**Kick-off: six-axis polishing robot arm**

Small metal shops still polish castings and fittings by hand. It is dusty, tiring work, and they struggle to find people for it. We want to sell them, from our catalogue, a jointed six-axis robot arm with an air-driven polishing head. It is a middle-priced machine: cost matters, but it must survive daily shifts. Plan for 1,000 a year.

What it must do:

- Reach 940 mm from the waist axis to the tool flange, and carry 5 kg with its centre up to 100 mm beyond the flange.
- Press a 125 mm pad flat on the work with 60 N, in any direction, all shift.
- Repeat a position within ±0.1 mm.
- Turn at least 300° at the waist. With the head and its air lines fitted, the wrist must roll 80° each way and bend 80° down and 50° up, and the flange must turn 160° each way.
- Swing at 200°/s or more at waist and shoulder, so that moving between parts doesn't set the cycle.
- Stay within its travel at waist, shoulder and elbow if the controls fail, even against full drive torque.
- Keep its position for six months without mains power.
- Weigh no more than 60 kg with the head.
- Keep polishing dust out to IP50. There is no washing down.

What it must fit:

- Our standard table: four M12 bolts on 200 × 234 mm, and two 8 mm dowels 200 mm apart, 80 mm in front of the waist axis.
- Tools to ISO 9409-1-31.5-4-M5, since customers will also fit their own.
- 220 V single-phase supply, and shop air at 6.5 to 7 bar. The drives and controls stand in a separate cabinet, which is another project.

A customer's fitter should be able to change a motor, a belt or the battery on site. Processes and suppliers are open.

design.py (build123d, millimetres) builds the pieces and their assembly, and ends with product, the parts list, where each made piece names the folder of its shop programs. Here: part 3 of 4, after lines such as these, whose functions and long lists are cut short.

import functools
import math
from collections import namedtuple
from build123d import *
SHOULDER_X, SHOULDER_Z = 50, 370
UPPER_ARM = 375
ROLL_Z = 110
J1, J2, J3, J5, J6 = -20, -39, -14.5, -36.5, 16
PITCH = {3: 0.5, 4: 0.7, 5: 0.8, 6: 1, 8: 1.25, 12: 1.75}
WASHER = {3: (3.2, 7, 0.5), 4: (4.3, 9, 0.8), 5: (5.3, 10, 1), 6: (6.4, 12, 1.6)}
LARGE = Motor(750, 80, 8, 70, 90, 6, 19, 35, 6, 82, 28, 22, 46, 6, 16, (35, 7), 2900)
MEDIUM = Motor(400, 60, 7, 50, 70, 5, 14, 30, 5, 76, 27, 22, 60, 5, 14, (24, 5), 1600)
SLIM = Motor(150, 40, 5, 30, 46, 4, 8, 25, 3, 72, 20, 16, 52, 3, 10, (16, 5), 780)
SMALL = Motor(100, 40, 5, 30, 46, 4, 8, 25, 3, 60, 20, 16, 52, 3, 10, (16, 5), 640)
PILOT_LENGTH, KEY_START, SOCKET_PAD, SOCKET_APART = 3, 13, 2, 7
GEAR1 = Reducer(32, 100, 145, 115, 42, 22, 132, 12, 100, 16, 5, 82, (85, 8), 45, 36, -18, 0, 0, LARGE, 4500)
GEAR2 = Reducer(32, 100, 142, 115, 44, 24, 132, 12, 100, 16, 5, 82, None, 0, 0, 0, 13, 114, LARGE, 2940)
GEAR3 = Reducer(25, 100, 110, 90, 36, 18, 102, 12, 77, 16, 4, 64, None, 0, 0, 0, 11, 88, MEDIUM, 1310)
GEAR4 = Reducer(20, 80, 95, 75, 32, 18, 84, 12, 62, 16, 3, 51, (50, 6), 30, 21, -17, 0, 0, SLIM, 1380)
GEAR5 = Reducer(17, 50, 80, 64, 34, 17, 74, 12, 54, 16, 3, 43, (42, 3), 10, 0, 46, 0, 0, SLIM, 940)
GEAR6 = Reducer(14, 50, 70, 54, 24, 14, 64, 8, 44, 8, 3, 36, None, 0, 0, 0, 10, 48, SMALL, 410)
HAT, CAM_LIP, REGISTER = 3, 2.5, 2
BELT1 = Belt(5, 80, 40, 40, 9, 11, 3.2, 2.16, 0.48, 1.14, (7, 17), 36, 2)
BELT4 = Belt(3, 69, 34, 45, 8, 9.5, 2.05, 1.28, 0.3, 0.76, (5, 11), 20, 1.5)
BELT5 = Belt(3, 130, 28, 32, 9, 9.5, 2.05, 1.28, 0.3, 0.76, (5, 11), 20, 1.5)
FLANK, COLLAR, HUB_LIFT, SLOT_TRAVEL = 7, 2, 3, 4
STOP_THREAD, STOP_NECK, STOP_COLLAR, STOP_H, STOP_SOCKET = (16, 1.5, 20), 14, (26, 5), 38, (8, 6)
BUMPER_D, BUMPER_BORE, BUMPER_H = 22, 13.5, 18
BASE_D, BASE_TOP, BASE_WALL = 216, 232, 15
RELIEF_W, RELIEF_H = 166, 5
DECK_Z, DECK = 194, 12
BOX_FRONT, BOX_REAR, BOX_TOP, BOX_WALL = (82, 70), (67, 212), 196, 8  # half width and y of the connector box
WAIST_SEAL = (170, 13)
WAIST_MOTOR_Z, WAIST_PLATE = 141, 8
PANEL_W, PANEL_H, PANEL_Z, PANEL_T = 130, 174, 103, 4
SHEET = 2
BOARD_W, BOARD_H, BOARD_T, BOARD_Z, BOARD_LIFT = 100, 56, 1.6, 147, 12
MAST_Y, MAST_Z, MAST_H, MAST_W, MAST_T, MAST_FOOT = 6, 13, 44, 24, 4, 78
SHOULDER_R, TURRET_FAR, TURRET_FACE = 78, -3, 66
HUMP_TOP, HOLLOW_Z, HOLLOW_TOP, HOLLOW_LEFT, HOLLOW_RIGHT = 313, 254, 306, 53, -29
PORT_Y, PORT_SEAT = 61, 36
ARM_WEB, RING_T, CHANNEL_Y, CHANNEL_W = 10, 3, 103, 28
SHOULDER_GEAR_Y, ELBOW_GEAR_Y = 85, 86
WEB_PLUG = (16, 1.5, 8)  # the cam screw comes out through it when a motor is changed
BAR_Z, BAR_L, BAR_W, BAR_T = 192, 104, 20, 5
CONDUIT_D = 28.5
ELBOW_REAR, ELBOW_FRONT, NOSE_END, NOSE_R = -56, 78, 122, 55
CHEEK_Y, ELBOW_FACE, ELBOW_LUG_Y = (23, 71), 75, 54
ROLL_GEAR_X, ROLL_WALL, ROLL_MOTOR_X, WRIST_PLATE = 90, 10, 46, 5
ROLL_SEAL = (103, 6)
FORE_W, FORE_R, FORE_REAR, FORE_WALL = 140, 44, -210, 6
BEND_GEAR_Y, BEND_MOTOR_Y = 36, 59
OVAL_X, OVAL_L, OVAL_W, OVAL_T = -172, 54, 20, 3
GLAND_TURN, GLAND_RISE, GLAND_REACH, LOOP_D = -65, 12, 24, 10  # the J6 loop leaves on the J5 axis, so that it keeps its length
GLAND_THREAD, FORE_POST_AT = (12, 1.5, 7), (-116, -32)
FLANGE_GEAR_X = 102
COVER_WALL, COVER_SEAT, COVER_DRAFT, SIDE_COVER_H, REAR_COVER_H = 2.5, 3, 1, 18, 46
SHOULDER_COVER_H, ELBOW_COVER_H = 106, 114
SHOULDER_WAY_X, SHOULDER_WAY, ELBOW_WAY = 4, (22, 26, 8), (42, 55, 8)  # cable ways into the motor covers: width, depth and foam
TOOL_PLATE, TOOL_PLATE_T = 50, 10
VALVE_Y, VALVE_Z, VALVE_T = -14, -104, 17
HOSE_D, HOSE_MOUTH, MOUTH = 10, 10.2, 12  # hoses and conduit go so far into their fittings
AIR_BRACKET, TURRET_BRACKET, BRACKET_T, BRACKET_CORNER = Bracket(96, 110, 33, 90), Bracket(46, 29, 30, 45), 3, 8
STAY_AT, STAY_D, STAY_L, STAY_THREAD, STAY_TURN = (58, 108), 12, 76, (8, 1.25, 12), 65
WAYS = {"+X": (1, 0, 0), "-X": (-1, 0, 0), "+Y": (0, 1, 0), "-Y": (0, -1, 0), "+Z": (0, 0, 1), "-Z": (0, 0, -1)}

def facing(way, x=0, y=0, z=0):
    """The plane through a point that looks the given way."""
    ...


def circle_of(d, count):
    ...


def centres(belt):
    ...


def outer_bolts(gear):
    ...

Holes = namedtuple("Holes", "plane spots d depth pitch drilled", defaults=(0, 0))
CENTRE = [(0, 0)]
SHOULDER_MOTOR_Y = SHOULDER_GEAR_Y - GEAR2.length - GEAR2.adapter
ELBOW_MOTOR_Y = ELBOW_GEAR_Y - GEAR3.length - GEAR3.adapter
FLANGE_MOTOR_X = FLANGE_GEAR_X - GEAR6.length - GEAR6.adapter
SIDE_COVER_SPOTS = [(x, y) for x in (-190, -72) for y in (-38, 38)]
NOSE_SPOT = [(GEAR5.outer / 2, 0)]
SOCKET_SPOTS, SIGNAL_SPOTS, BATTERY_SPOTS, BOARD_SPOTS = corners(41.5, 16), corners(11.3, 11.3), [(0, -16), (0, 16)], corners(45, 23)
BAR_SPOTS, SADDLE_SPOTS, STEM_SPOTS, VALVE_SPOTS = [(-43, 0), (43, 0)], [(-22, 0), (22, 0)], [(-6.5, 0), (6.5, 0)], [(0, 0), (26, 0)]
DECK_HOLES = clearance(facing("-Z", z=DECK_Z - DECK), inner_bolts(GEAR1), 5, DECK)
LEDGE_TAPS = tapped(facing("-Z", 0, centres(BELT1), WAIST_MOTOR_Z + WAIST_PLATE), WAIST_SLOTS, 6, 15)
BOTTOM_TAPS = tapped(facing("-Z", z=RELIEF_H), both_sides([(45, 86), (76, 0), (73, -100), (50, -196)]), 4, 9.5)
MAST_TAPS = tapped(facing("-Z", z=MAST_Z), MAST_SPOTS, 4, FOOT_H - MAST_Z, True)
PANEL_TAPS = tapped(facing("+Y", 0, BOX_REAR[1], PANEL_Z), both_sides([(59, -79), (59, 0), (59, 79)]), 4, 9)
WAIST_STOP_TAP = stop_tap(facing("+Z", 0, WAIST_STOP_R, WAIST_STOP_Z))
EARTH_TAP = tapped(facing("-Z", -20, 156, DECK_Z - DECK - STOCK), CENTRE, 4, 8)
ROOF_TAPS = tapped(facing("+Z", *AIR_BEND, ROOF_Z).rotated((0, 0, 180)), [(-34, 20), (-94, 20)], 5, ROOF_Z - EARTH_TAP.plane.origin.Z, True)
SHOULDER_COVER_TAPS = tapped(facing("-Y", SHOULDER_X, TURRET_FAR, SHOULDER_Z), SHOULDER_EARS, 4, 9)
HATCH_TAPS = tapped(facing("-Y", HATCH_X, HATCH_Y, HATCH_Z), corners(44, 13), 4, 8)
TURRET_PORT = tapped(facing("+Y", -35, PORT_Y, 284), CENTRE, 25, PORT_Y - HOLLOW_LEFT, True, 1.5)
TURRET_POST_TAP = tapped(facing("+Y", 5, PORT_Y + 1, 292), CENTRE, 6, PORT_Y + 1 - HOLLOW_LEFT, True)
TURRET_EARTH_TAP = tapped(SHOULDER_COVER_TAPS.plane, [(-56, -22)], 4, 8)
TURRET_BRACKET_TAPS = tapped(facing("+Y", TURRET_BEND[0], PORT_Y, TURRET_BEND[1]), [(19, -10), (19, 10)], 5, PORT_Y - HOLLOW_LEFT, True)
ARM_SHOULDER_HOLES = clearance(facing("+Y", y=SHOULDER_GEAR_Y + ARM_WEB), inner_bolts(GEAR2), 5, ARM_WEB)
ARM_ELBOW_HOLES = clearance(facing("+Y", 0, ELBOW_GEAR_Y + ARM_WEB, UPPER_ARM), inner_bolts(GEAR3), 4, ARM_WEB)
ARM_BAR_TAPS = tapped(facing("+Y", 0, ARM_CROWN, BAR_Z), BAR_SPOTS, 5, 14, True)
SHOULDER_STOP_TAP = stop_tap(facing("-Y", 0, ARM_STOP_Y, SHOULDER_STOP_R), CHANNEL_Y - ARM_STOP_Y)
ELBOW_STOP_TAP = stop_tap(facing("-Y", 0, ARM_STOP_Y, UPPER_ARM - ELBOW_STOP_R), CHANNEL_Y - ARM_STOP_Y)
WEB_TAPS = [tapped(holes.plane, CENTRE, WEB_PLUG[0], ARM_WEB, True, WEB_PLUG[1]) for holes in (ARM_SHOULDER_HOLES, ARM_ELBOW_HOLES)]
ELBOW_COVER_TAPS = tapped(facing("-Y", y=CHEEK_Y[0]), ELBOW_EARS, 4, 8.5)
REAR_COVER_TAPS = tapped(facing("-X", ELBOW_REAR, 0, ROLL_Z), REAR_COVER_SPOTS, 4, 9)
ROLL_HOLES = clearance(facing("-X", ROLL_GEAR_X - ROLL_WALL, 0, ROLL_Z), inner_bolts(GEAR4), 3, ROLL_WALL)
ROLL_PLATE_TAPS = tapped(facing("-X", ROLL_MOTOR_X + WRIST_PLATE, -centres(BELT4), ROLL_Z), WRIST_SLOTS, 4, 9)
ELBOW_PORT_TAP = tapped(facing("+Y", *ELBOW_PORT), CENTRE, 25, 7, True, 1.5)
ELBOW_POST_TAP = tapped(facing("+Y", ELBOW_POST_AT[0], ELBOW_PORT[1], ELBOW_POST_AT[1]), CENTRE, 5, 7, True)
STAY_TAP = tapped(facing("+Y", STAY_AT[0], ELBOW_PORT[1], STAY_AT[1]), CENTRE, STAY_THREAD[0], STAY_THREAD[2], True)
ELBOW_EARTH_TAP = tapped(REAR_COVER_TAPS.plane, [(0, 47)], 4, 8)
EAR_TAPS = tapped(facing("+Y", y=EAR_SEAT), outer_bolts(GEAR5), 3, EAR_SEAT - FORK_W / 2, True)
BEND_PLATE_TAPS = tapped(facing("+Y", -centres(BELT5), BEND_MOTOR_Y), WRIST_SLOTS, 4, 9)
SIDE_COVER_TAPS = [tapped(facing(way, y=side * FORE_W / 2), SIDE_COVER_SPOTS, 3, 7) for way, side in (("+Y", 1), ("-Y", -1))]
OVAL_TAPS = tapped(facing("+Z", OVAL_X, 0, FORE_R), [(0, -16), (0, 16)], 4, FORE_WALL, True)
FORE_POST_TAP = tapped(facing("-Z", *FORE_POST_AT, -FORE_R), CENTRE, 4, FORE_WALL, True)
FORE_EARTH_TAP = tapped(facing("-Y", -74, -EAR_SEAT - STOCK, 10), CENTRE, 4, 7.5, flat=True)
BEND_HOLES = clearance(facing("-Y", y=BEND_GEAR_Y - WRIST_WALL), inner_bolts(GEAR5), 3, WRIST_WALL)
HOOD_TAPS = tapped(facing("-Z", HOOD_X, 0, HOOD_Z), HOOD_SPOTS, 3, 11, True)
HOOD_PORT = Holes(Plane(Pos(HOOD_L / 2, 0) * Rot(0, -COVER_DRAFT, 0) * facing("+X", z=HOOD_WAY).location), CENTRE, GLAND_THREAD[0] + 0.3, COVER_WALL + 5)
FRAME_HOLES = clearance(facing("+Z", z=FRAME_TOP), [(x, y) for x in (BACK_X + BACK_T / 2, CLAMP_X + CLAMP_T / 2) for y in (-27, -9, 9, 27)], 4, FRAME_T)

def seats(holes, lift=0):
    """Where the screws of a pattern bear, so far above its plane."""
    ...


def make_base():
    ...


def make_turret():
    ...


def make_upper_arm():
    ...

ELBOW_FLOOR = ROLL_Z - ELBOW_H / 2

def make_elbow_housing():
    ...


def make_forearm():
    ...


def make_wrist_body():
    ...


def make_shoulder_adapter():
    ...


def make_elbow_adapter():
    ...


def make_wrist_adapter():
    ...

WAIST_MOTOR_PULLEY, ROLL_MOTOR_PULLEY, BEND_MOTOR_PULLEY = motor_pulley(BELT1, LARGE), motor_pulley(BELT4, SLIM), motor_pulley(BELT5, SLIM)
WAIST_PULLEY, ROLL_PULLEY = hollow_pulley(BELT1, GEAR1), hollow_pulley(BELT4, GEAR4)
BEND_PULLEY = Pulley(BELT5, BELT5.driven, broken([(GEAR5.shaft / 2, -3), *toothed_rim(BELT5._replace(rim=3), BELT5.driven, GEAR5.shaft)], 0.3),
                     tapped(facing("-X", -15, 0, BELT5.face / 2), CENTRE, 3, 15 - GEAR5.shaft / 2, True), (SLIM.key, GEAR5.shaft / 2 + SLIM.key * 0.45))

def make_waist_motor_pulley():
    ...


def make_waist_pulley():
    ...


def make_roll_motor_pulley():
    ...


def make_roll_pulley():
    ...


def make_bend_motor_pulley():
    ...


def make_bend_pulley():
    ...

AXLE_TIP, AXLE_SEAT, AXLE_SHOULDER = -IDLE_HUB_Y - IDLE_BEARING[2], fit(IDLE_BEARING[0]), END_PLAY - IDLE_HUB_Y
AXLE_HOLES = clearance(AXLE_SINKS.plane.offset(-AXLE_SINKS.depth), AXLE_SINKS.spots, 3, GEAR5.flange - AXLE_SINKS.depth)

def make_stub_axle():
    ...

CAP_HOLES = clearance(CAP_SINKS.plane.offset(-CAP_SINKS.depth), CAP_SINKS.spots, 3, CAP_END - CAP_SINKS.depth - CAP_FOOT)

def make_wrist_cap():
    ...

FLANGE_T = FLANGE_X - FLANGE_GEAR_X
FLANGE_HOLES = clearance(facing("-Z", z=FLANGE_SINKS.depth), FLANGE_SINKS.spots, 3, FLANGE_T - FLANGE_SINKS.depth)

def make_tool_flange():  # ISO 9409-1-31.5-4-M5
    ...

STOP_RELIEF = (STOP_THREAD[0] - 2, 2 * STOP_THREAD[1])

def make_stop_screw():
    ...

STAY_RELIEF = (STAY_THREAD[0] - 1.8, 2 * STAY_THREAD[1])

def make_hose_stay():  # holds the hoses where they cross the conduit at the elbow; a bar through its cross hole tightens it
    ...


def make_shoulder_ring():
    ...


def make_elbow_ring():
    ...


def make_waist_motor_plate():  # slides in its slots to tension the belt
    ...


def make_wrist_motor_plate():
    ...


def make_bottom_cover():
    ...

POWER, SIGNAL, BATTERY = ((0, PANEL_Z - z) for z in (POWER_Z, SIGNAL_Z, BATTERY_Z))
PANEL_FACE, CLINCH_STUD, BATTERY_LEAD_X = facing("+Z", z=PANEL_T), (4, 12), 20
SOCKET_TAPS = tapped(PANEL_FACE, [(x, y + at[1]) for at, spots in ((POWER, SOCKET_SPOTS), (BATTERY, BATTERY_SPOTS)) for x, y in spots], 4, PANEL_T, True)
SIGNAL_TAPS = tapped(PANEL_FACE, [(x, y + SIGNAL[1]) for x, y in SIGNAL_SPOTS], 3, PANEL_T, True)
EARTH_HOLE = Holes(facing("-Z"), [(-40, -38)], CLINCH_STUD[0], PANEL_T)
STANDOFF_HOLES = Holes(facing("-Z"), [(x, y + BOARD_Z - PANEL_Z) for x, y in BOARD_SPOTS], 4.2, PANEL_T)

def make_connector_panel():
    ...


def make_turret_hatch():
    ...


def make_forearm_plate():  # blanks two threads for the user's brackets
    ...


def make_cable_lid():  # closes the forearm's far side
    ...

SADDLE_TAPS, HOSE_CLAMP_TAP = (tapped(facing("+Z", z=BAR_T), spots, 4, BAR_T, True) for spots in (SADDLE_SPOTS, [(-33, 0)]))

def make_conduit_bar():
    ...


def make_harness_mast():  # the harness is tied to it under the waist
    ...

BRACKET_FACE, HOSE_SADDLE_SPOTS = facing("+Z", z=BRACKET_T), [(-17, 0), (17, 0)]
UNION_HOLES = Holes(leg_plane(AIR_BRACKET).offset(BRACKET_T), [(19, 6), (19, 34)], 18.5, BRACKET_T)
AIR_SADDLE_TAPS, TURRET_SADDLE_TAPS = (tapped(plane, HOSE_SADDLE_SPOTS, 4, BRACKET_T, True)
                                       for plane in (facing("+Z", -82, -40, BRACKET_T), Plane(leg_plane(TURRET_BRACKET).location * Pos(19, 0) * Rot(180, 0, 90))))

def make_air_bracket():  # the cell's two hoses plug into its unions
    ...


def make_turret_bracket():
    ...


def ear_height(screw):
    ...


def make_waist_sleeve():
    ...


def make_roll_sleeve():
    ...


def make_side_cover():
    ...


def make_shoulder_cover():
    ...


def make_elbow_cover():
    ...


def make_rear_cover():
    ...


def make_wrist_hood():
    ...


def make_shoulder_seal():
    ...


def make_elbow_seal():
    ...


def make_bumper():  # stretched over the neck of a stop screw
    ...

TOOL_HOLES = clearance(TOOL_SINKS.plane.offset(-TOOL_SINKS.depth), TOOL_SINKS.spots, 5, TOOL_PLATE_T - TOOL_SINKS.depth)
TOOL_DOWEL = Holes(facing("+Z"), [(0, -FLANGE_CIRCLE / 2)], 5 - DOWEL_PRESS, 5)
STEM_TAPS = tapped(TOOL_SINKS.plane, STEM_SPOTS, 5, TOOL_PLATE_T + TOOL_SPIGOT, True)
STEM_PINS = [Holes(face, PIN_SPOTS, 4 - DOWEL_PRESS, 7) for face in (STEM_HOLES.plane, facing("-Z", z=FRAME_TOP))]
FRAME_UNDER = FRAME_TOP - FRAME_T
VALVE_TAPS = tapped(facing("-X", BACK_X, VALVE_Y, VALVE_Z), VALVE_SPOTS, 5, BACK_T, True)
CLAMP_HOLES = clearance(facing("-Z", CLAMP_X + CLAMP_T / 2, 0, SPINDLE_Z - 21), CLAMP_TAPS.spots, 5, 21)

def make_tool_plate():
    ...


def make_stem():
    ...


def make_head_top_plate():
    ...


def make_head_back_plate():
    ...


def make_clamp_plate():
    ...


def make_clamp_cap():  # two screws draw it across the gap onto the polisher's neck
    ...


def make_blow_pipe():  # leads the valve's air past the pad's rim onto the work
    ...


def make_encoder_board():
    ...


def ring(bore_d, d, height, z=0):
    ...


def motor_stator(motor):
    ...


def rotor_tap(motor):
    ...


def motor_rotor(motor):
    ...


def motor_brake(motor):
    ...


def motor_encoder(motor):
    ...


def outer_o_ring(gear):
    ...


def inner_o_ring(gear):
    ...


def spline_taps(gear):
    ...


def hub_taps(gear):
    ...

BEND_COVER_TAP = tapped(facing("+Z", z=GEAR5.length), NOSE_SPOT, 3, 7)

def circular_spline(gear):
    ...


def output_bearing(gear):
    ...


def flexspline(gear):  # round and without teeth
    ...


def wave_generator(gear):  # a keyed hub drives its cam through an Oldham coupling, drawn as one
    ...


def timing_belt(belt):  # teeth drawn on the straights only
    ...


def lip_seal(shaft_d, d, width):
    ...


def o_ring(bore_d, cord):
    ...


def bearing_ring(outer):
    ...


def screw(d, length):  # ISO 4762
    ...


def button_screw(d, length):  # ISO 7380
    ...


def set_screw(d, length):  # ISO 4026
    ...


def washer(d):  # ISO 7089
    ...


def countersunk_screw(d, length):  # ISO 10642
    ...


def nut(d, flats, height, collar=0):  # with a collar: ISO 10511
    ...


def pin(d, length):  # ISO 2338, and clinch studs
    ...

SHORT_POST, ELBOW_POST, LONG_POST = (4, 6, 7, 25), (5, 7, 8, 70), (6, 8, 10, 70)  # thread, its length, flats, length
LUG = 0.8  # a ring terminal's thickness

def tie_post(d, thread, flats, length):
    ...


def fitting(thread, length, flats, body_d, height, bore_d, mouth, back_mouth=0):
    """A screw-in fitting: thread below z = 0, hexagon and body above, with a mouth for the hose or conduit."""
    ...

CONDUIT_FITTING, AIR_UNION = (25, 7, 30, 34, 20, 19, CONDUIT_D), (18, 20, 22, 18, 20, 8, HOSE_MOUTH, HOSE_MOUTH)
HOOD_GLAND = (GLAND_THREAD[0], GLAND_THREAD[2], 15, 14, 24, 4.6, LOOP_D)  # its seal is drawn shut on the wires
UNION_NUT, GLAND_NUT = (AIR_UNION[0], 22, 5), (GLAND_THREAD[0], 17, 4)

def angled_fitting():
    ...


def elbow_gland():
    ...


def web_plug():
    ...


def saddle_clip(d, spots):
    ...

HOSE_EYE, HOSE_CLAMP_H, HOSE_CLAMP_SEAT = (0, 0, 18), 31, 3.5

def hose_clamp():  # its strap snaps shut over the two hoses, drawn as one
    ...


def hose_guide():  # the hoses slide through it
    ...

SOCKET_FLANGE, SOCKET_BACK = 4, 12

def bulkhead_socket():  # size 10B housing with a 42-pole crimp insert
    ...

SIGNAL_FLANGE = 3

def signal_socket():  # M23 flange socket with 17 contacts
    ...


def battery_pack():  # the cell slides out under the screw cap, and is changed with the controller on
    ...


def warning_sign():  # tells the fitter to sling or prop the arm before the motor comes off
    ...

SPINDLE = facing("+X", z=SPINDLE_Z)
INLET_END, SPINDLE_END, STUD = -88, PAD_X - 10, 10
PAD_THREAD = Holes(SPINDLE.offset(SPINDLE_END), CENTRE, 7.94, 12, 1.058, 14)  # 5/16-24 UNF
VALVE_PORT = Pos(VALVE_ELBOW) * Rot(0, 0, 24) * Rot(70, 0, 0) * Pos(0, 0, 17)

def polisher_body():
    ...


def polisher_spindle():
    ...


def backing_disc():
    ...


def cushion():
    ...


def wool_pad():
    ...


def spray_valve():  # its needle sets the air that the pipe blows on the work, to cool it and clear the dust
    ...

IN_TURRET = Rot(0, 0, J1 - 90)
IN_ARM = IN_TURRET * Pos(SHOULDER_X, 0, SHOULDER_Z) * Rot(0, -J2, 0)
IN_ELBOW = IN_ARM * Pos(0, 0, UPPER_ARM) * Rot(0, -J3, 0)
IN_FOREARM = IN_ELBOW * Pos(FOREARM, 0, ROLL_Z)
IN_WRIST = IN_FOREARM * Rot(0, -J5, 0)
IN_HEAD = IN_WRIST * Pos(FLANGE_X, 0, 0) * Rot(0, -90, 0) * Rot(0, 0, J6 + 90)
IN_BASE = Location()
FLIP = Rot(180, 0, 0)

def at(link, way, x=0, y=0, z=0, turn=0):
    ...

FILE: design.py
def up(z):
    return Pos(0, 0, z)


def fill(link, holes, lift, part):
    return [link * seat * part for seat in seats(holes, lift)]


AT_GEAR1, AT_GEAR2, AT_GEAR3 = at(IN_TURRET, "+Z", z=DECK_Z), at(IN_TURRET, "-Y", SHOULDER_X, SHOULDER_GEAR_Y, SHOULDER_Z), at(IN_ELBOW, "-Y", y=ELBOW_GEAR_Y)
AT_GEAR4, AT_GEAR5, AT_GEAR6 = at(IN_ELBOW, "+X", ROLL_GEAR_X, 0, ROLL_Z), at(IN_FOREARM, "+Y", y=BEND_GEAR_Y), at(IN_WRIST, "-X", FLANGE_GEAR_X)
AT_MOTOR1 = at(IN_BASE, "+Z", 0, centres(BELT1), WAIST_MOTOR_Z, -90)
AT_MOTOR2 = at(IN_TURRET, "+Y", SHOULDER_X, SHOULDER_MOTOR_Y, SHOULDER_Z, 180)
AT_MOTOR3 = at(IN_ELBOW, "+Y", y=ELBOW_MOTOR_Y, turn=-90)
AT_MOTOR4 = at(IN_ELBOW, "+X", ROLL_MOTOR_X, -centres(BELT4), ROLL_Z, 90)
AT_MOTOR5 = at(IN_FOREARM, "+Y", -centres(BELT5), BEND_MOTOR_Y)
AT_MOTOR6 = at(IN_WRIST, "+X", FLANGE_MOTOR_X, turn=-90)
AT_PULLEY1, AT_PULLEY4, AT_PULLEY5 = (motor * up(belt.hub[1] + belt.rim) for motor, belt in ((AT_MOTOR1, BELT1), (AT_MOTOR4, BELT4), (AT_MOTOR5, BELT5)))
AT_INPUT1, AT_INPUT4 = AT_GEAR1 * up(GEAR1.stub - HUB_LIFT - BELT1.rim) * FLIP, AT_GEAR4 * up(GEAR4.stub - HUB_LIFT - BELT4.rim) * FLIP
AT_INPUT5 = AT_PULLEY5 * Pos(centres(BELT5), 0, BELT5.face) * FLIP
AT_BOTTOM, AT_PANEL, AT_BAR = up(RELIEF_H - SHEET), PANEL_TAPS.plane.location, IN_ARM * ARM_BAR_TAPS.plane.location
AT_BOARD = at(IN_BASE, "-Y", 0, BOX_REAR[1] - BOARD_LIFT, BOARD_Z)
AT_STOPS = [link * tap.plane.location for link, tap in ((IN_BASE, WAIST_STOP_TAP), (IN_ARM, SHOULDER_STOP_TAP), (IN_ARM, ELBOW_STOP_TAP))]
AT_AIR_BRACKET, AT_TURRET_BRACKET = ROOF_TAPS.plane.location, IN_TURRET * TURRET_BRACKET_TAPS.plane.location * up(BRACKET_T) * Rot(0, 180, 0)
AT_HOSE_SADDLES = [AT_AIR_BRACKET * AIR_SADDLE_TAPS.plane.location, AT_TURRET_BRACKET * TURRET_SADDLE_TAPS.plane.location]

AT_STAY = IN_ELBOW * STAY_TAP.plane.location
AT_HOSE_CLAMP, AT_GUIDE = AT_BAR * seats(HOSE_CLAMP_TAP)[0] * Rot(0, 0, -10), AT_STAY * up(STAY_L) * Rot(0, 0, STAY_TURN)
AT_GLAND, AT_HOOD_GLAND = at(IN_FOREARM, "-Y", y=-FORE_W / 2 - SHEET, turn=GLAND_TURN), IN_WRIST * HOOD_TAPS.plane.location * HOOD_PORT.plane.location
AT_EARTHS = [link * seats(tap)[0] for link, tap in ((IN_BASE, EARTH_TAP), (IN_TURRET, TURRET_EARTH_TAP), (IN_ELBOW, ELBOW_EARTH_TAP), (IN_FOREARM, FORE_EARTH_TAP))]


def cam_place(motor_place, gear):
    return motor_place * up(gear.length + gear.adapter) * FLIP


def ring_in(place, sizes):
    """An O-ring on the floor of its groove."""
    return place * up(-0.3 * sizes[1]) * o_ring(*sizes)


def motor_screws(place, motor):
    return fill(place, Holes(facing("-Z"), circle_of(motor.circle, 4), motor.screw, 0), motor.flange, screw(motor.screw, motor.screw_length))


def flange_screws(place, gear, length):
    return fill(place * up(gear.length) * FLIP, Holes(Plane.XY, outer_bolts(gear), gear.screw, 0), gear.flange, screw(gear.screw, length))


def grub(place, sizes, shaft_d, length):
    return place * facing("-X", -shaft_d / 2 - length, 0, sizes.holes.plane.origin.Z).location * set_screw(sizes.holes.d, length)


if __name__ == "__main__":
    large, medium, slim, small = ([part(motor) for part in (motor_stator, motor_rotor, motor_brake, motor_encoder)] for motor in (LARGE, MEDIUM, SLIM, SMALL))
    wrist_plate, stop_screw, bumper = make_wrist_motor_plate(), make_stop_screw(), make_bumper()
    assembly = Compound(children=[
        IN_BASE * make_base(),  # Base-1
        IN_TURRET * make_turret(),  # Turret-1
        IN_ARM * make_upper_arm(),  # Upper arm-1
        IN_ELBOW * make_elbow_housing(),  # Elbow housing-1
        IN_FOREARM * make_forearm(),  # Forearm-1
        IN_WRIST * make_wrist_body(),  # Wrist body-1

        *[place * large[0] for place in (AT_MOTOR1, AT_MOTOR2)],  # Stator 750 W
        *[place * large[1] for place in (AT_MOTOR1, AT_MOTOR2)],  # Rotor 750 W
        *[place * large[2] for place in (AT_MOTOR1, AT_MOTOR2)],  # Brake 750 W
        *[place * large[3] for place in (AT_MOTOR1, AT_MOTOR2)],  # Encoder 750 W
        AT_MOTOR3 * medium[0],  # Stator 400 W-1
        AT_MOTOR3 * medium[1],  # Rotor 400 W-1
        AT_MOTOR3 * medium[2],  # Brake 400 W-1
        AT_MOTOR3 * medium[3],  # Encoder 400 W-1
        *[place * slim[0] for place in (AT_MOTOR4, AT_MOTOR5)],  # Stator 150 W
        *[place * slim[1] for place in (AT_MOTOR4, AT_MOTOR5)],  # Rotor 150 W
        *[place * slim[2] for place in (AT_MOTOR4, AT_MOTOR5)],  # Brake 150 W
        *[place * slim[3] for place in (AT_MOTOR4, AT_MOTOR5)],  # Encoder 150 W
        AT_MOTOR6 * small[0],  # Stator 100 W-1
        AT_MOTOR6 * small[1],  # Rotor 100 W-1
        AT_MOTOR6 * small[2],  # Brake 100 W-1
        AT_MOTOR6 * small[3],  # Encoder 100 W-1
        *[bolt for place in (AT_MOTOR1, AT_MOTOR2) for bolt in motor_screws(place, LARGE)],  # Large motor screw
        *motor_screws(AT_MOTOR3, MEDIUM),  # Elbow motor screw
        *[bolt for place in (AT_MOTOR4, AT_MOTOR5, AT_MOTOR6) for bolt in motor_screws(place, SMALL)],  # Small motor screw

        up(DECK_Z) * circular_spline(GEAR1),  # J1 circular spline-1
        AT_GEAR1 * output_bearing(GEAR1),  # J1 output bearing-1
        AT_GEAR1 * flexspline(GEAR1),  # J1 flexspline-1
        AT_GEAR1 * wave_generator(GEAR1),  # J1 wave generator-1
        ring_in(AT_GEAR1 * up(GEAR1.length), outer_o_ring(GEAR1)),  # J1 O-ring-1
        up(BASE_TOP) * FLIP * lip_seal(GEAR1.od, *WAIST_SEAL),  # J1 lip seal-1
        *flange_screws(AT_GEAR1, GEAR1, 35),  # J1 flange screw
        *fill(IN_BASE, DECK_HOLES, 0, washer(5)),  # J1 spline washer
        *fill(IN_BASE, DECK_HOLES, WASHER[5][2], screw(5, 20)),  # J1 spline screw
        AT_GEAR1 * up(GEAR1.length + HAT) * FLIP * make_waist_sleeve(),  # Waist sleeve-1
        AT_INPUT1 * make_waist_pulley(),  # Waist pulley-1
        *fill(AT_INPUT1, WAIST_PULLEY.holes, 0, screw(3, 22)),  # Waist pulley screw
        AT_PULLEY1 * make_waist_motor_pulley(),  # Waist motor pulley-1
        grub(AT_PULLEY1, WAIST_MOTOR_PULLEY, LARGE.shaft, 8),  # Waist set screw-1
        AT_PULLEY1 * timing_belt(BELT1),  # Waist belt-1
        AT_MOTOR1 * Rot(0, 0, 90) * make_waist_motor_plate(),  # Waist motor plate-1
        *fill(IN_BASE, LEDGE_TAPS, WAIST_PLATE, washer(6)),  # Waist plate washer
        *fill(IN_BASE, LEDGE_TAPS, WAIST_PLATE + WASHER[6][2], screw(6, 20)),  # Waist plate screw

        at(IN_ARM, "-Y", y=SHOULDER_GEAR_Y) * circular_spline(GEAR2),  # J2 circular spline-1
        AT_GEAR2 * output_bearing(GEAR2),  # J2 output bearing-1
        AT_GEAR2 * flexspline(GEAR2),  # J2 flexspline-1
        cam_place(AT_MOTOR2, GEAR2) * wave_generator(GEAR2),  # J2 wave generator-1
        ring_in(AT_GEAR2 * up(GEAR2.length), outer_o_ring(GEAR2)),  # J2 O-ring-1
        ring_in(AT_GEAR2 * FLIP, inner_o_ring(GEAR2)),  # J2 output O-ring-1
        AT_MOTOR2 * make_shoulder_adapter(),  # Shoulder adapter-1
        AT_MOTOR2 * up(PILOT_LENGTH + 0.5) * lip_seal(LARGE.shaft, *LARGE.seal),  # J2 lip seal-1
        AT_MOTOR2 * up(LARGE.reach + CAM_LIP) * washer(6),  # J2 cam washer-1
        AT_MOTOR2 * up(LARGE.reach + CAM_LIP + WASHER[6][2]) * screw(6, 16),  # J2 cam screw-1
        *flange_screws(AT_GEAR2, GEAR2, 50),  # J2 flange screw
        IN_ARM * ARM_SHOULDER_HOLES.plane.location * make_shoulder_ring(),  # Shoulder ring-1
        *fill(IN_ARM, ARM_SHOULDER_HOLES, RING_T, screw(5, 20)),  # J2 spline screw

        at(IN_ARM, "-Y", 0, ELBOW_GEAR_Y, UPPER_ARM) * circular_spline(GEAR3),  # J3 circular spline-1
        AT_GEAR3 * output_bearing(GEAR3),  # J3 output bearing-1
        AT_GEAR3 * flexspline(GEAR3),  # J3 flexspline-1
        cam_place(AT_MOTOR3, GEAR3) * wave_generator(GEAR3),  # J3 wave generator-1
        ring_in(AT_GEAR3 * up(GEAR3.length), outer_o_ring(GEAR3)),  # J3 O-ring-1
        ring_in(AT_GEAR3 * FLIP, inner_o_ring(GEAR3)),  # J3 output O-ring-1
        AT_MOTOR3 * make_elbow_adapter(),  # Elbow adapter-1
        AT_MOTOR3 * up(PILOT_LENGTH + 0.5) * lip_seal(MEDIUM.shaft, *MEDIUM.seal),  # J3 lip seal-1
        AT_MOTOR3 * up(MEDIUM.reach + CAM_LIP) * washer(5),  # J3 cam washer-1
        AT_MOTOR3 * up(MEDIUM.reach + CAM_LIP + WASHER[5][2]) * screw(5, 12),  # J3 cam screw-1
        *flange_screws(AT_GEAR3, GEAR3, 40),  # J3 flange screw
        IN_ARM * ARM_ELBOW_HOLES.plane.location * make_elbow_ring(),  # Elbow ring-1
        *fill(IN_ARM, ARM_ELBOW_HOLES, RING_T, screw(4, 20)),  # J3 spline screw

        AT_GEAR4 * circular_spline(GEAR4),  # J4 circular spline-1
        AT_GEAR4 * output_bearing(GEAR4),  # J4 output bearing-1
        AT_GEAR4 * flexspline(GEAR4),  # J4 flexspline-1
        AT_GEAR4 * wave_generator(GEAR4),  # J4 wave generator-1
        ring_in(AT_GEAR4 * up(GEAR4.length), outer_o_ring(GEAR4)),  # J4 O-ring-1
        at(IN_ELBOW, "+X", NOSE_END - ROLL_SEAL[1] - 4, 0, ROLL_Z) * lip_seal(GEAR4.od, *ROLL_SEAL),  # J4 lip seal-1
        *flange_screws(AT_GEAR4, GEAR4, 25),  # J4 flange screw
        *fill(IN_ELBOW, ROLL_HOLES, 0, screw(3, 16)),  # J4 spline screw
        AT_GEAR4 * up(GEAR4.length + HAT) * FLIP * make_roll_sleeve(),  # Roll sleeve-1
        AT_INPUT4 * make_roll_pulley(),  # Roll pulley-1
        *fill(AT_INPUT4, ROLL_PULLEY.holes, 0, screw(3, 20)),  # Roll pulley screw
        AT_PULLEY4 * make_roll_motor_pulley(),  # Roll motor pulley-1
        grub(AT_PULLEY4, ROLL_MOTOR_PULLEY, SMALL.shaft, 6),  # Set screw-1
        AT_PULLEY4 * Rot(0, 0, -90) * timing_belt(BELT4),  # Roll belt-1
        AT_MOTOR4 * Rot(0, 0, -90) * wrist_plate,  # Wrist motor plate-1
        *fill(IN_ELBOW, ROLL_PLATE_TAPS, WRIST_PLATE, washer(4)),  # Roll plate washer
        *fill(IN_ELBOW, ROLL_PLATE_TAPS, WRIST_PLATE + WASHER[4][2], screw(4, 12)),  # Roll plate screw

        at(IN_WRIST, "+Y", y=BEND_GEAR_Y) * circular_spline(GEAR5),  # J5 circular spline-1
        AT_GEAR5 * output_bearing(GEAR5),  # J5 output bearing-1
        AT_GEAR5 * flexspline(GEAR5),  # J5 flexspline-1
        AT_GEAR5 * wave_generator(GEAR5),  # J5 wave generator-1
        *fill(IN_FOREARM, EAR_TAPS, GEAR5.flange, screw(3, 25)),  # J5 flange screw
        *fill(IN_WRIST, BEND_HOLES, 0, screw(3, 16)),  # J5 spline screw
        AT_INPUT5 * make_bend_pulley(),  # Bend pulley-1
        AT_PULLEY5 * make_bend_motor_pulley(),  # Bend motor pulley-1
        grub(AT_PULLEY5, BEND_MOTOR_PULLEY, SMALL.shaft, 6),  # Set screw-2
        grub(AT_INPUT5, BEND_PULLEY, GEAR5.shaft, 6),  # Set screw-3
        AT_PULLEY5 * timing_belt(BELT5),  # Bend belt-1
        AT_MOTOR5 * wrist_plate,  # Wrist motor plate-2
        *fill(IN_FOREARM, BEND_PLATE_TAPS, WRIST_PLATE, washer(4)),  # Bend plate washer
        *fill(IN_FOREARM, BEND_PLATE_TAPS, WRIST_PLATE + WASHER[4][2], screw(4, 12)),  # Bend plate screw
        at(IN_FOREARM, "-Y") * make_stub_axle(),  # Stub axle-1
        *fill(at(IN_FOREARM, "-Y"), AXLE_HOLES, 0, screw(3, 18)),  # Axle screw
        at(IN_FOREARM, "-Y", y=-AXLE_TIP) * bearing_ring(False),  # Idle bearing inner ring-1
        at(IN_WRIST, "-Y", y=-AXLE_TIP) * bearing_ring(True),  # Idle bearing outer ring-1

        IN_HEAD * up(FLANGE_T) * circular_spline(GEAR6),  # J6 circular spline-1
        AT_GEAR6 * output_bearing(GEAR6),  # J6 output bearing-1
        AT_GEAR6 * flexspline(GEAR6),  # J6 flexspline-1
        cam_place(AT_MOTOR6, GEAR6) * wave_generator(GEAR6),  # J6 wave generator-1
        ring_in(AT_GEAR6 * up(GEAR6.length), outer_o_ring(GEAR6)),  # J6 O-ring-1
        ring_in(AT_GEAR6 * FLIP, inner_o_ring(GEAR6)),  # J6 output O-ring-1
        AT_MOTOR6 * make_wrist_adapter(),  # Wrist adapter-1
        AT_MOTOR6 * up(PILOT_LENGTH + 0.5) * lip_seal(SMALL.shaft, *SMALL.seal),  # J6 lip seal-1
        AT_MOTOR6 * up(SMALL.reach + CAM_LIP) * washer(3),  # J6 cam washer-1
        AT_MOTOR6 * up(SMALL.reach + CAM_LIP + WASHER[3][2]) * screw(3, 8),  # J6 cam screw-1
        at(IN_WRIST, "+X") * make_wrist_cap(),  # Wrist cap-1
        *fill(at(IN_WRIST, "+X"), CAP_HOLES, 0, screw(3, 40)),  # J6 flange screw
        IN_HEAD * make_tool_flange(),  # Tool flange-1
        *fill(IN_HEAD, FLANGE_HOLES, 0, screw(3, 10)),  # J6 spline screw

        *[place * stop_screw for place in AT_STOPS],  # Stop screw
        *[place * up(STOP_H - BUMPER_H) * bumper for place in AT_STOPS],  # Bumper
        *[IN_ARM * tap.plane.location * web_plug() for tap in WEB_TAPS],  # Web plug
        IN_FOREARM * OVAL_TAPS.plane.location * make_forearm_plate(),  # Forearm plate-1
        *fill(IN_FOREARM, OVAL_TAPS, OVAL_T, countersunk_screw(4, 8)),  # Forearm plate screw
        at(IN_TURRET, "-Z", SHOULDER_WAY_X, TURRET_FAR, HUMP_TOP) * Rot(1.1, 0, 0) * up(-SHOULDER_WAY[2]) * make_shoulder_seal(),  # Shoulder seal-1
        at(IN_ELBOW, "-Z", 0, CHEEK_Y[0] - 1.5, ELBOW_FLOOR + 0.5) * make_elbow_seal(),  # Elbow seal-1
        IN_FOREARM * SIDE_COVER_TAPS[0].plane.location * make_side_cover(),  # Side cover-1
        *fill(IN_FOREARM, SIDE_COVER_TAPS[0]._replace(spots=SIDE_COVER_SPOTS + NOSE_SPOT), COVER_SEAT, screw(3, 8)),  # Side cover screw
        IN_FOREARM * SIDE_COVER_TAPS[1].plane.location * make_cable_lid(),  # Cable lid-1
        *fill(IN_FOREARM, SIDE_COVER_TAPS[1]._replace(spots=SIDE_COVER_SPOTS + NOSE_SPOT), SHEET, button_screw(3, 8)),  # Lid screw
        IN_TURRET * SHOULDER_COVER_TAPS.plane.location * make_shoulder_cover(),  # Shoulder cover-1
        *fill(IN_TURRET, SHOULDER_COVER_TAPS, ear_height(4), screw(4, 12)),  # Shoulder cover screw
        IN_ELBOW * ELBOW_COVER_TAPS.plane.location * make_elbow_cover(),  # Elbow cover-1
        *fill(IN_ELBOW, ELBOW_COVER_TAPS, ear_height(4), screw(4, 12)),  # Elbow cover screw
        IN_TURRET * SHOULDER_COVER_TAPS.plane.location * up(SHOULDER_COVER_H) * warning_sign(),  # Warning sign-1
        IN_ELBOW * ELBOW_COVER_TAPS.plane.location * up(ELBOW_COVER_H) * warning_sign(),  # Warning sign-2
        IN_ELBOW * REAR_COVER_TAPS.plane.location * make_rear_cover(),  # Rear cover-1
        *fill(IN_ELBOW, REAR_COVER_TAPS, COVER_SEAT, screw(4, 10)),  # Rear cover screw
        IN_WRIST * HOOD_TAPS.plane.location * make_wrist_hood(),  # Wrist hood-1
        *fill(IN_WRIST, HOOD_TAPS, COVER_SEAT, screw(3, 10)),  # Hood screw
        IN_TURRET * HATCH_TAPS.plane.location * make_turret_hatch(),  # Turret hatch-1
        *fill(IN_TURRET, HATCH_TAPS, SHEET, button_screw(4, 8)),  # Hatch screw

        AT_BOTTOM * make_bottom_cover(),  # Bottom cover-1
        *fill(IN_BASE, BOTTOM_TAPS, SHEET, button_screw(4, 10)),  # Bottom screw
        at(IN_BASE, "+Z", z=MAST_Z - MAST_T, turn=180) * make_harness_mast(),  # Harness mast-1
        *fill(IN_BASE, MAST_TAPS, MAST_T, button_screw(4, 12)),  # Mast screw
        AT_PANEL * make_connector_panel(),  # Connector panel-1
        *fill(IN_BASE, PANEL_TAPS, PANEL_T, button_screw(4, 10)),  # Panel screw
        *fill(AT_PANEL, STANDOFF_HOLES, -PANEL_T, ring(3, STANDOFF_HOLES.d, BOARD_LIFT + PANEL_T)),  # Standoff
        AT_BOARD * make_encoder_board(),  # Encoder board-1
        *[AT_BOARD * Pos(x, y, BOARD_T) * screw(3, 8) for x, y in BOARD_SPOTS],  # Board screw
        AT_PANEL * Pos(*POWER, PANEL_T) * bulkhead_socket(),  # Power socket-1
        AT_PANEL * Pos(*SIGNAL, PANEL_T) * signal_socket(),  # Signal socket-1
        *fill(AT_PANEL, SIGNAL_TAPS, SIGNAL_FLANGE, screw(3, 8)),  # Signal screw
        AT_PANEL * Pos(*BATTERY, PANEL_T) * battery_pack(),  # Battery pack-1
        *fill(AT_PANEL, SOCKET_TAPS, SOCKET_FLANGE, screw(4, 8)),  # Socket screw
        *fill(AT_PANEL, EARTH_HOLE, -PANEL_T, pin(*CLINCH_STUD)),  # Earth stud
        *fill(AT_PANEL, EARTH_HOLE, LUG, washer(4)),  # Earth washer
        *fill(AT_PANEL, EARTH_HOLE, LUG + WASHER[4][2], nut(4, 7, 3.2, 1.8)),  # Earth nut
        *[place * up(LUG) * washer(4) for place in AT_EARTHS],  # Earth washer
        *[place * up(LUG + WASHER[4][2]) * screw(4, 8) for place in AT_EARTHS],  # Earth screw
        *fill(IN_TURRET, TURRET_PORT, 0, fitting(*CONDUIT_FITTING)),  # Conduit fitting
        *fill(IN_ELBOW, ELBOW_PORT_TAP, 0, angled_fitting()),  # Angled fitting
        AT_BAR * make_conduit_bar(),  # Conduit bar-1
        *fill(IN_ARM, ARM_BAR_TAPS, BAR_T, screw(5, 16)),  # Bar screw
        AT_BAR * up(BAR_T) * saddle_clip(CONDUIT_D, SADDLE_SPOTS),  # Saddle clip-1
        *fill(AT_BAR, SADDLE_TAPS, SHEET, screw(4, 6)),  # Saddle screw
        AT_AIR_BRACKET * make_air_bracket(),  # Air bracket-1
        *fill(AT_AIR_BRACKET, UNION_HOLES, -BRACKET_T, FLIP * fitting(*AIR_UNION)),  # Air union
        *fill(AT_AIR_BRACKET, UNION_HOLES, 0, nut(*UNION_NUT)),  # Union nut
        *fill(IN_BASE, ROOF_TAPS, BRACKET_T, button_screw(5, 12)),  # Bracket screw
        AT_TURRET_BRACKET * make_turret_bracket(),  # Turret bracket-1
        *fill(IN_TURRET, TURRET_BRACKET_TAPS, BRACKET_T, button_screw(5, 12)),  # Bracket screw
        *[place * saddle_clip(2 * HOSE_D, HOSE_SADDLE_SPOTS) for place in AT_HOSE_SADDLES],  # Hose saddle
        *[place * Pos(x, y, SHEET) * screw(4, 6) for place in AT_HOSE_SADDLES for x, y in HOSE_SADDLE_SPOTS],  # Hose saddle screw
        AT_STAY * make_hose_stay(),  # Hose stay-1
        AT_HOSE_CLAMP * hose_clamp(),  # Hose clamp-1
        AT_GUIDE * hose_guide(),  # Hose guide-1
        *[place * up(HOSE_CLAMP_SEAT) * screw(4, 8) for place in (AT_HOSE_CLAMP, AT_GUIDE)],  # Hose clamp screw
        IN_FOREARM * seats(FORE_POST_TAP, -FORE_WALL)[0] * FLIP * tie_post(*SHORT_POST),  # Tie post-1
        IN_ELBOW * seats(ELBOW_POST_TAP, -7)[0] * FLIP * tie_post(*ELBOW_POST),  # Elbow post-1
        IN_TURRET * seats(TURRET_POST_TAP, HOLLOW_LEFT - PORT_Y - 1)[0] * FLIP * tie_post(*LONG_POST),  # Turret post-1
        AT_GLAND * elbow_gland(),  # Cable gland-1
        AT_GLAND * up(-SHEET) * FLIP * nut(*GLAND_NUT),  # Gland nut-1
        AT_HOOD_GLAND * fitting(*HOOD_GLAND),  # Hood gland-1
        AT_HOOD_GLAND * up(-COVER_WALL) * FLIP * nut(*GLAND_NUT),  # Gland nut-2

        IN_HEAD * make_tool_plate(),  # Tool plate-1
        *fill(IN_HEAD, TOOL_DOWEL, -TOOL_DOWEL.depth, pin(5, 10)),  # Tool dowel
        *fill(IN_HEAD, TOOL_HOLES, 0, screw(5, 10)),  # Tool screw
        IN_HEAD * make_stem(),  # Stem-1
        *[dowel for holes in STEM_PINS for dowel in fill(IN_HEAD, holes, -holes.depth, pin(4, 12))],  # Stem dowel
        IN_HEAD * make_head_top_plate(),  # Head top plate-1
        *fill(IN_HEAD, STEM_TAPS, -TOOL_PLATE_T - FRAME_UNDER, screw(5, 60)),  # Stem screw
        IN_HEAD * make_head_back_plate(),  # Head back plate-1
        IN_HEAD * make_clamp_plate(),  # Clamp plate-1
        *fill(IN_HEAD, FRAME_HOLES, 0, screw(4, 12)),  # Frame screw
        IN_HEAD * make_clamp_cap(),  # Clamp cap-1
        *fill(IN_HEAD, CLAMP_HOLES, 0, screw(5, 30)),  # Clamp screw
        IN_HEAD * polisher_body(),  # Polisher body-1
        IN_HEAD * polisher_spindle(),  # Polisher spindle-1
        IN_HEAD * SPINDLE.location * backing_disc(),  # Backing disc-1
        IN_HEAD * SPINDLE.location * cushion(),  # Pad cushion-1
        IN_HEAD * SPINDLE.location * wool_pad(),  # Wool pad-1
        IN_HEAD * spray_valve(),  # Spray valve-1
        IN_HEAD * VALVE_PORT * ring(HOSE_MOUTH, 16, 4, -4),  # Release collar-1
        *fill(IN_HEAD, VALVE_TAPS, VALVE_T, screw(5, 25)),  # Valve screw
        IN_HEAD * make_blow_pipe(),  # Blow pipe-1
    ])

    # ---- Pieces

    RED, CAST, BAR = "#d42c44 paint", "aluminium A356", "aluminium 6061-T6"  # the castings are heat treated to T6 before machining
    MADE = {
        (CAST, "black paint"): ["Base"],
        (CAST, RED): ["Turret", "Upper arm", "Elbow housing", "Forearm", "Wrist body"],
        (BAR, RED): ["Wrist cap"],
        ("aluminium 5052-H32", RED): ["Cable lid", "Turret hatch", "Forearm plate"],
        (BAR, "aluminium"): ["Shoulder adapter", "Elbow adapter", "Wrist adapter", "Waist pulley", "Waist motor pulley", "Roll pulley", "Roll motor pulley", "Bend pulley",
                             "Bend motor pulley", "Stub axle", "Tool plate", "Stem", "Head top plate", "Head back plate", "Clamp plate", "Clamp cap"],
        ("acetal (POM)", "white plastic"): ["Waist sleeve", "Roll sleeve"],
        ("steel C45", "blackened steel"): ["Tool flange"],
        ("mild steel S235", "blackened steel"): ["Shoulder ring", "Elbow ring", "Conduit bar"],
        ("mild steel S235", "zinc steel"): ["Waist motor plate", "Wrist motor plate", "Connector panel", "Harness mast"],
        ("alloy steel 42CrMo4", "zinc steel"): ["Stop screw"],
        ("mild steel S235", "black paint"): ["Air bracket", "Turret bracket"],
        ("free-cutting steel 11SMnPb30", "blackened steel"): ["Hose stay"],
        ("stainless steel 304", "steel"): ["Blow pipe"],
        ("steel DC01", "zinc steel"): ["Bottom cover"],
        ("foam", "black rubber"): ["Shoulder seal", "Elbow seal"],
        ("TPU", "black rubber"): ["Bumper"],
        ("ABS V0", "black plastic"): ["Side cover", "Shoulder cover", "Elbow cover", "Rear cover", "Wrist hood"],
        ("FR4", "green plastic"): ["Encoder board"],
    }

    STANDARD = {
        "Large motor screw": ("ISO4762 M6x16", 8), "Elbow motor screw": ("ISO4762 M5x14", 4), "Small motor screw": ("ISO4762 M4x10", 12),
        "J1 flange screw": ("ISO4762 M5x35", 12), "J1 spline screw": ("ISO4762 M5x20", 16), "J2 flange screw": ("ISO4762 M5x50", 12), "J2 spline screw": ("ISO4762 M5x20", 16),
        "J3 flange screw": ("ISO4762 M4x40", 12), "J3 spline screw": ("ISO4762 M4x20", 16), "J4 flange screw": ("ISO4762 M3x25", 12), "J4 spline screw": ("ISO4762 M3x16", 16),
        "J5 flange screw": ("ISO4762 M3x25", 12), "J5 spline screw": ("ISO4762 M3x16", 16), "J6 flange screw": ("ISO4762 M3x40", 8), "J6 spline screw": ("ISO4762 M3x10", 8),
        "J2 cam screw": ("ISO4762 M6x16", 1), "J3 cam screw": ("ISO4762 M5x12", 1), "J6 cam screw": ("ISO4762 M3x8", 1),
        "J2 cam washer": ("ISO7089 M6", 1), "J3 cam washer": ("ISO7089 M5", 1), "J6 cam washer": ("ISO7089 M3", 1), "J1 spline washer": ("ISO7089 M5", 16),
        "Waist pulley screw": ("ISO4762 M3x22", 6), "Roll pulley screw": ("ISO4762 M3x20", 6), "Waist set screw": ("ISO4026 M5x8", 1), "Set screw": ("ISO4026 M3x6", 3),
        "Waist plate screw": ("ISO4762 M6x20", 4), "Roll plate screw": ("ISO4762 M4x12", 4), "Bend plate screw": ("ISO4762 M4x12", 4),
        "Waist plate washer": ("ISO7089 M6", 4), "Roll plate washer": ("ISO7089 M4", 4), "Bend plate washer": ("ISO7089 M4", 4), "Axle screw": ("ISO4762 M3x18", 6),
        "Side cover screw": ("ISO4762 M3x8", 5), "Lid screw": ("ISO7380 M3x8", 5), "Shoulder cover screw": ("ISO4762 M4x12", 3), "Elbow cover screw": ("ISO4762 M4x12", 3),
        "Rear cover screw": ("ISO4762 M4x10", 4), "Hood screw": ("ISO4762 M3x10", 4), "Hatch screw": ("ISO7380 M4x8", 4), "Bottom screw": ("ISO7380 M4x10", 8),
        "Standoff": ("STANDOFF M3x16", 4), "Board screw": ("ISO4762 M3x8", 4), "Mast screw": ("ISO7380 M4x12", 2), "Signal screw": ("ISO4762 M3x8", 4), "Panel screw": ("ISO7380 M4x10", 6),
        "Socket screw": ("ISO4762 M4x8", 6), "Bar screw": ("ISO4762 M5x16", 2), "Saddle screw": ("ISO4762 M4x6", 2),
        "Bracket screw": ("ISO7380 M5x12", 4), "Hose saddle screw": ("ISO4762 M4x6", 4),
        "Tool dowel": ("ISO2338 5x10", 1), "Tool screw": ("ISO4762 M5x10", 4), "Stem screw": ("ISO4762 M5x60", 2), "Frame screw": ("ISO4762 M4x12", 8),
        "Clamp screw": ("ISO4762 M5x30", 2), "Valve screw": ("ISO4762 M5x25", 2), "Stem dowel": ("ISO2338 4x12", 4), "Forearm plate screw": ("ISO10642 M4x8", 2),
        "Earth stud": ("STUD M4x12", 1), "Earth nut": ("ISO10511 M4", 1), "Earth screw": ("ISO4762 M4x8", 4), "Earth washer": ("ISO7089 M4", 5), "Hose clamp screw": ("ISO4762 M4x8", 2),
    }
    GEARS = dict(enumerate((GEAR1, GEAR2, GEAR3, GEAR4, GEAR5, GEAR6), 1))
    MOTOR_PLACES = dict(enumerate((AT_MOTOR1, AT_MOTOR2, AT_MOTOR3, AT_MOTOR4, AT_MOTOR5, AT_MOTOR6), 1))
    MOTOR_COPY = {1: "750 W-1", 2: "750 W-2", 3: "400 W-1", 4: "150 W-1", 5: "150 W-2", 6: "100 W-1"}

    def point(link, x=0, y=0, z=0):
        return [round(v, 4) for v in (link * Pos(x, y, z)).position]

    def way(link, name):
        return [round(v, 6) for v in (link * Pos(WAYS[name])).position - link.position]

    def female(holes, start=0):
        return [{"male": False, "d": holes.d, "pitch": holes.pitch, "from": point(seat, z=-start), "to": point(seat, z=-holes.depth)} for seat in seats(holes)]

    def male(d, pitch, length, z=0):
        return [{"male": True, "d": d, "pitch": pitch, "from": [0, 0, z], "to": [0, 0, z - length]}]

    def bought(name, finish, material, grams, threads=()):
        return {"bought": name, "finish": finish, "material": material, "grams": round(grams, 1), "threads": list(threads)}

    pieces = {name: {"folder": name.lower().replace(" ", "_"), "material": material, "finish": finish} for (material, finish), names in MADE.items() for name in names}
    pieces |= {name: {"bought": size} for name, (size, _) in STANDARD.items()}
    pieces["Stop screw"]["threads"] = male(*STOP_THREAD[:2], STOP_THREAD[2] - STOP_RELIEF[1], -STOP_RELIEF[1])
    pieces["Base"]["threads"], pieces["Upper arm"]["threads"] = female(WAIST_STOP_TAP), female(SHOULDER_STOP_TAP) + female(ELBOW_STOP_TAP)
    pieces["Hose stay"]["threads"], pieces["Elbow housing"]["threads"] = male(*STAY_THREAD[:2], STAY_THREAD[2] - STAY_RELIEF[1], -STAY_RELIEF[1]), female(STAY_TAP)
    for name in ("J2 spline screw", "J3 spline screw", "Side cover screw", "Shoulder cover screw", "Bar screw", "Saddle screw", "Forearm plate screw", "Earth screw", "Clamp screw", "Valve screw"):
        pieces[name]["finish"] = "zinc steel"
    for motor in (LARGE, MEDIUM, SLIM, SMALL):
        unit = f"AC servo motor 220 V {motor.watts} W, {motor.frame} mm frame, with 24 V brake and 17-bit absolute encoder"
        pieces |= {f"Stator {motor.watts} W": bought(unit, "black paint", "steel", 0.55 * motor.grams),
                   f"Rotor {motor.watts} W": bought(unit, "steel", "steel", 0.22 * motor.grams, female(rotor_tap(motor))),
                   f"Brake {motor.watts} W": bought(unit, "dark grey paint", "steel", 0.19 * motor.grams),
                   f"Encoder {motor.watts} W": bought(unit, "black plastic", "PBT-GF30", 0.04 * motor.grams)}
    for n, gear in GEARS.items():
        unit = f"strain wave reducer size {gear.size}, {gear.ratio}:1, {'hollow shaft' if gear.bore else 'input shaft' if gear.shaft else 'keyed Oldham hub'}, sealed crossed-roller output"
        cam_share, cup_share = 0.18 if gear.bore else 0.11, 0.08 if gear.register else 0.12
        pieces |= {f"J{n} circular spline": bought(unit, "steel", "steel", (0.6 - cam_share) * gear.grams, female(spline_taps(gear))),
                   f"J{n} output bearing": bought(unit, "blackened steel", "steel", (0.4 - cup_share) * gear.grams, female(BEND_COVER_TAP, start=HAT) * (gear is GEAR5)),
                   f"J{n} flexspline": bought(unit, "steel", "steel", cup_share * gear.grams, female(BEND_COVER_TAP._replace(depth=HAT)) * (gear is GEAR5)),
                   f"J{n} wave generator": bought(unit, "steel", "steel", cam_share * gear.grams, female(hub_taps(gear)) * bool(gear.bore))}
        if gear is not GEAR5:
            shaft, seal = (gear.motor.shaft, gear.motor.seal) if gear.adapter else (gear.od, WAIST_SEAL if gear is GEAR1 else ROLL_SEAL)
            pieces[f"J{n} O-ring"] = {"bought": "ORING {:g}x{:g}".format(*outer_o_ring(gear))}
            pieces[f"J{n} lip seal"] = bought(f"lip seal {shaft} x {seal[0]} x {seal[1]} NBR", "black rubber", "rubber NBR", seal[0] * seal[1] / 30)
        if gear.adapter:
            pieces[f"J{n} output O-ring"] = {"bought": "ORING {:g}x{:g}".format(*inner_o_ring(gear))}
    POLISHER, PAD_SET = "air polisher with geared vane motor, 220 W at 6 bar, 2500 rpm, 5/16-24 spindle, swivel inlet with hose nut", "polishing pad set 125 mm, hook and loop, 5/16-24 stud"
    VALVE = "air needle valve block with 10 mm rotary push-in elbow and 6 mm compression outlet"
    pieces |= {
        "Waist belt": bought("timing belt HTD 400-5M-9", "black rubber", "rubber CR", 15),
        "Roll belt": bought("timing belt HTD 207-3M-8", "black rubber", "rubber CR", 4),
        "Bend belt": bought("timing belt HTD 390-3M-9", "black rubber", "rubber CR", 9),
        "Idle bearing inner ring": bought("ball bearing 6810-2RS C3 50 x 65 x 7", "steel", "steel", 22),
        "Idle bearing outer ring": bought("ball bearing 6810-2RS C3 50 x 65 x 7", "steel", "steel", 30),
        "Tie post": bought("round spacer M4 x 25 with hexagon foot", "zinc steel", "steel", 8, male(4, PITCH[4], SHORT_POST[1])),
        "Elbow post": bought("round spacer M5 x 70 with hexagon foot", "zinc steel", "steel", 28, male(5, PITCH[5], ELBOW_POST[1])),
        "Turret post": bought("round spacer M6 x 70 with hexagon foot", "zinc steel", "steel", 43, male(6, PITCH[6], LONG_POST[1])),
        "Web plug": bought("flush screw plug M16 x 1.5 with sealing coat", RED, "steel", 10, male(*WEB_PLUG)),
        "Power socket": bought("heavy-duty bulkhead socket size 10B, 42 poles and leading earth contact, 10 A 250 V", "grey paint", "aluminium", 150),
        "Signal socket": bought("M23 signal flange socket, 17 poles, gold contacts", "nickel", "brass", 45),
        "Battery pack": bought("primary battery 3.6 V ER14505 with fuse, in a panel holder with screw cap and lead", "black plastic", "ABS", 35),
        "Air union": bought("push-in bulkhead union M18 x 1, 10 mm", "nickel", "brass", 48, male(AIR_UNION[0], 1, AIR_UNION[1])),
        "Union nut": bought("bulkhead lock nut M18 x 1", "nickel", "brass", 7, female(Holes(facing("-Z"), CENTRE, UNION_NUT[0], UNION_NUT[2], 1))),
        "Conduit fitting": bought("conduit fitting M25 x 1.5", "black plastic", "PA6", 22, male(CONDUIT_FITTING[0], 1.5, CONDUIT_FITTING[1])),
        "Angled fitting": bought("angled swivel conduit fitting M25 x 1.5", "black plastic", "PA6", 26, male(CONDUIT_FITTING[0], 1.5, CONDUIT_FITTING[1])),
        "Cable gland": bought("elbow conduit gland M12 x 1.5, 10 mm", "black plastic", "PA6", 6, male(*GLAND_THREAD)),
        "Gland nut": bought("lock nut M12 x 1.5", "black plastic", "PA6", 1, female(Holes(facing("-Z"), CENTRE, GLAND_NUT[0], GLAND_NUT[2], GLAND_THREAD[1]))),
        "Saddle clip": bought("conduit saddle clip 28 mm", "black paint", "steel", 22),
        "Hose clamp": bought("twin hose clamp 2 x 10 mm", "black plastic", "PA6", 11),
        "Hose guide": bought("hose guide ring 30 mm, one-screw foot", "black plastic", "PA6", 12),
        "Hose saddle": bought("rubber-lined saddle clip 20 mm", "black paint", "steel", 16),
        "Warning sign": bought("self-adhesive warning sign 60 x 40 mm: arm drops, sling or prop it before removing the motor", "#f2c230 paint", "aluminium", 3),
        "Hood gland": bought("conduit gland M12 x 1.5, 10 mm, with clamping seal 3 to 6 mm", "black plastic", "PA6", 5, male(*GLAND_THREAD)),
        "Polisher body": bought(POLISHER, "chrome", "aluminium", 480),
        "Polisher spindle": bought(POLISHER, "steel", "steel", 170, female(PAD_THREAD)),
        "Backing disc": bought(PAD_SET, "#e8505a plastic", "PA6", 85, male(PAD_THREAD.d, PAD_THREAD.pitch, STUD, SPINDLE_END)),
        "Pad cushion": bought(PAD_SET, "#8f8a84 plastic", "foam", 20),
        "Wool pad": bought(PAD_SET, "#d9cdb4 felt", "felt", 40),
        "Spray valve": bought(VALVE, "aluminium", "aluminium", 190),
        "Release collar": bought(VALVE, "#5a55c8 plastic", "acetal (POM)", 1),
    }

    # ---- What moves as one

    def each(*names):
        """Every copy of these pieces; a name with its number stands for that copy."""
        return [copy for name in names for copy in ([f"{name}-{k + 1}" for k in range(STANDARD.get(name, (0, 1))[1])] if name in pieces else [name])]

    def motor_case(n):
        return [f"{part} {MOTOR_COPY[n]}" for part in ("Stator", "Brake", "Encoder")]

    def rotor(n):
        return f"Rotor {MOTOR_COPY[n]}"

    def motor_bolts(n):
        return each("Large motor screw", "Elbow motor screw", "Small motor screw")[4 * n - 4:4 * n]

    def hat_side(n):
        return each(f"J{n} output bearing", f"J{n} flexspline", f"J{n} flange screw", *[f"J{n} O-ring"] * (n != 5))

    def spline_side(n):
        return each(f"J{n} circular spline", f"J{n} spline screw", *[f"J{n} output O-ring"] * bool(GEARS[n].adapter))

    def mounted_motor(n):
        return motor_case(n) + motor_bolts(n)

    def earthing(n):
        return f"Earth washer-{n + 1}", f"Earth screw-{n}"

    bodies = {
        "base": ["Base-1"],
        "turret": hat_side(1) + hat_side(2) + mounted_motor(2) + each("Turret", "Waist sleeve", "Shoulder adapter", "J2 lip seal", "Shoulder cover", "Shoulder cover screw", "Warning sign-1", "Turret hatch",
                                                                    "Hatch screw", "Turret post", *earthing(2), "Shoulder seal", "Conduit fitting-1", "Turret bracket", *each("Bracket screw")[2:],
                                                                    "Hose saddle-2", *each("Hose saddle screw")[2:]),
        "upper arm": spline_side(2) + spline_side(3) + each("Upper arm", "Shoulder ring", "Elbow ring", "Stop screw-2", "Stop screw-3", "Bumper-2", "Bumper-3",
                                                            "Conduit bar", "Bar screw", "Saddle clip", "Saddle screw", "Hose clamp", "Hose clamp screw-1", "Web plug-1", "Web plug-2"),
        "elbow": hat_side(3) + spline_side(4) + mounted_motor(3) + mounted_motor(4) + each(
            "Elbow housing", "Elbow adapter", "J3 lip seal", "J4 lip seal", "Roll belt", "Wrist motor plate-1", "Roll plate washer", "Roll plate screw", "Elbow cover", "Elbow cover screw",
            "Rear cover", "Rear cover screw", "Warning sign-2", "Angled fitting", "Elbow post", "Elbow seal", "Hose stay", "Hose guide", "Hose clamp screw-2", *earthing(3)),
        "forearm": hat_side(4) + hat_side(5) + mounted_motor(5) + each(
            "Forearm", "Roll sleeve", "Bend belt", "Wrist motor plate-2", "Bend plate washer", "Bend plate screw", "Stub axle", "Axle screw", "Idle bearing inner ring", "Side cover",
            "Side cover screw", "Cable lid", "Lid screw", "Tie post", "Cable gland", "Gland nut-1", "Forearm plate", "Forearm plate screw", *earthing(4)),
        "wrist": spline_side(5) + hat_side(6) + mounted_motor(6) + each("Wrist body", "Idle bearing outer ring", "Wrist adapter", "J6 lip seal", "Wrist cap", "Wrist hood", "Hood screw",
                                                                        "Hood gland", "Gland nut-2"),
        "head": spline_side(6) + each("Tool flange", "Tool plate", "Tool dowel", "Tool screw", "Stem", "Stem dowel", "Stem screw", "Head top plate", "Head back plate", "Clamp plate", "Frame screw", "Clamp cap",
                                      "Clamp screw", "Polisher body", "Spray valve", "Release collar", "Valve screw", "Blow pipe"),
        "pad": each("Polisher spindle", "Backing disc", "Pad cushion", "Wool pad"),
        "J1 input": each("J1 wave generator", "Waist pulley", "Waist pulley screw"), "J1 rotor": each(rotor(1), "Waist motor pulley", "Waist set screw"),
        "J4 input": each("J4 wave generator", "Roll pulley", "Roll pulley screw"), "J4 rotor": each(rotor(4), "Roll motor pulley", "Set screw-1"),
        "J5 input": each("J5 wave generator", "Bend pulley", "Set screw-3"), "J5 rotor": each(rotor(5), "Bend motor pulley", "Set screw-2"),
        **{f"J{n} rotor": each(rotor(n), f"J{n} wave generator", f"J{n} cam washer", f"J{n} cam screw") for n in (2, 3, 6)},
    }

    # Rated is the motor's torque through the gearing at 70 to 75%; peak is the reducer's limit, or the motor's where that is less.
    # J4 is rated after 0.3 N m for the drag of its hollow shaft. The polishing force and the head's weight ask 18.7 N m of J4 and J5 at most.
    # Each range is the axis's own: the controller keeps the head off the base and the floor.
    AXES = {
        1: ("base", "turret", point(AT_GEAR1), [0, 0, 1], (-170, 170), J1, "base", 167, 433, 237),
        2: ("turret", "upper arm", point(AT_GEAR2), way(IN_ARM, "-Y"), (-98, 80), J2, "turret", 178, 433, 267),
        3: ("upper arm", "elbow", point(AT_GEAR3), way(IN_ARM, "-Y"), (-80, 95), J3, "elbow", 95, 204, 296),
        4: ("elbow", "forearm", point(AT_GEAR4), way(IN_ELBOW, "+X"), (-180, 180), 0, "elbow", 20, 96, 337),
        5: ("forearm", "wrist", point(IN_WRIST), way(IN_WRIST, "-Y"), (-120, 120), J5, "forearm", 20, 44, 600),
        6: ("wrist", "head", point(AT_GEAR6), way(IN_WRIST, "-X"), (-360, 360), J6, "wrist", 7, 23, 588),
    }
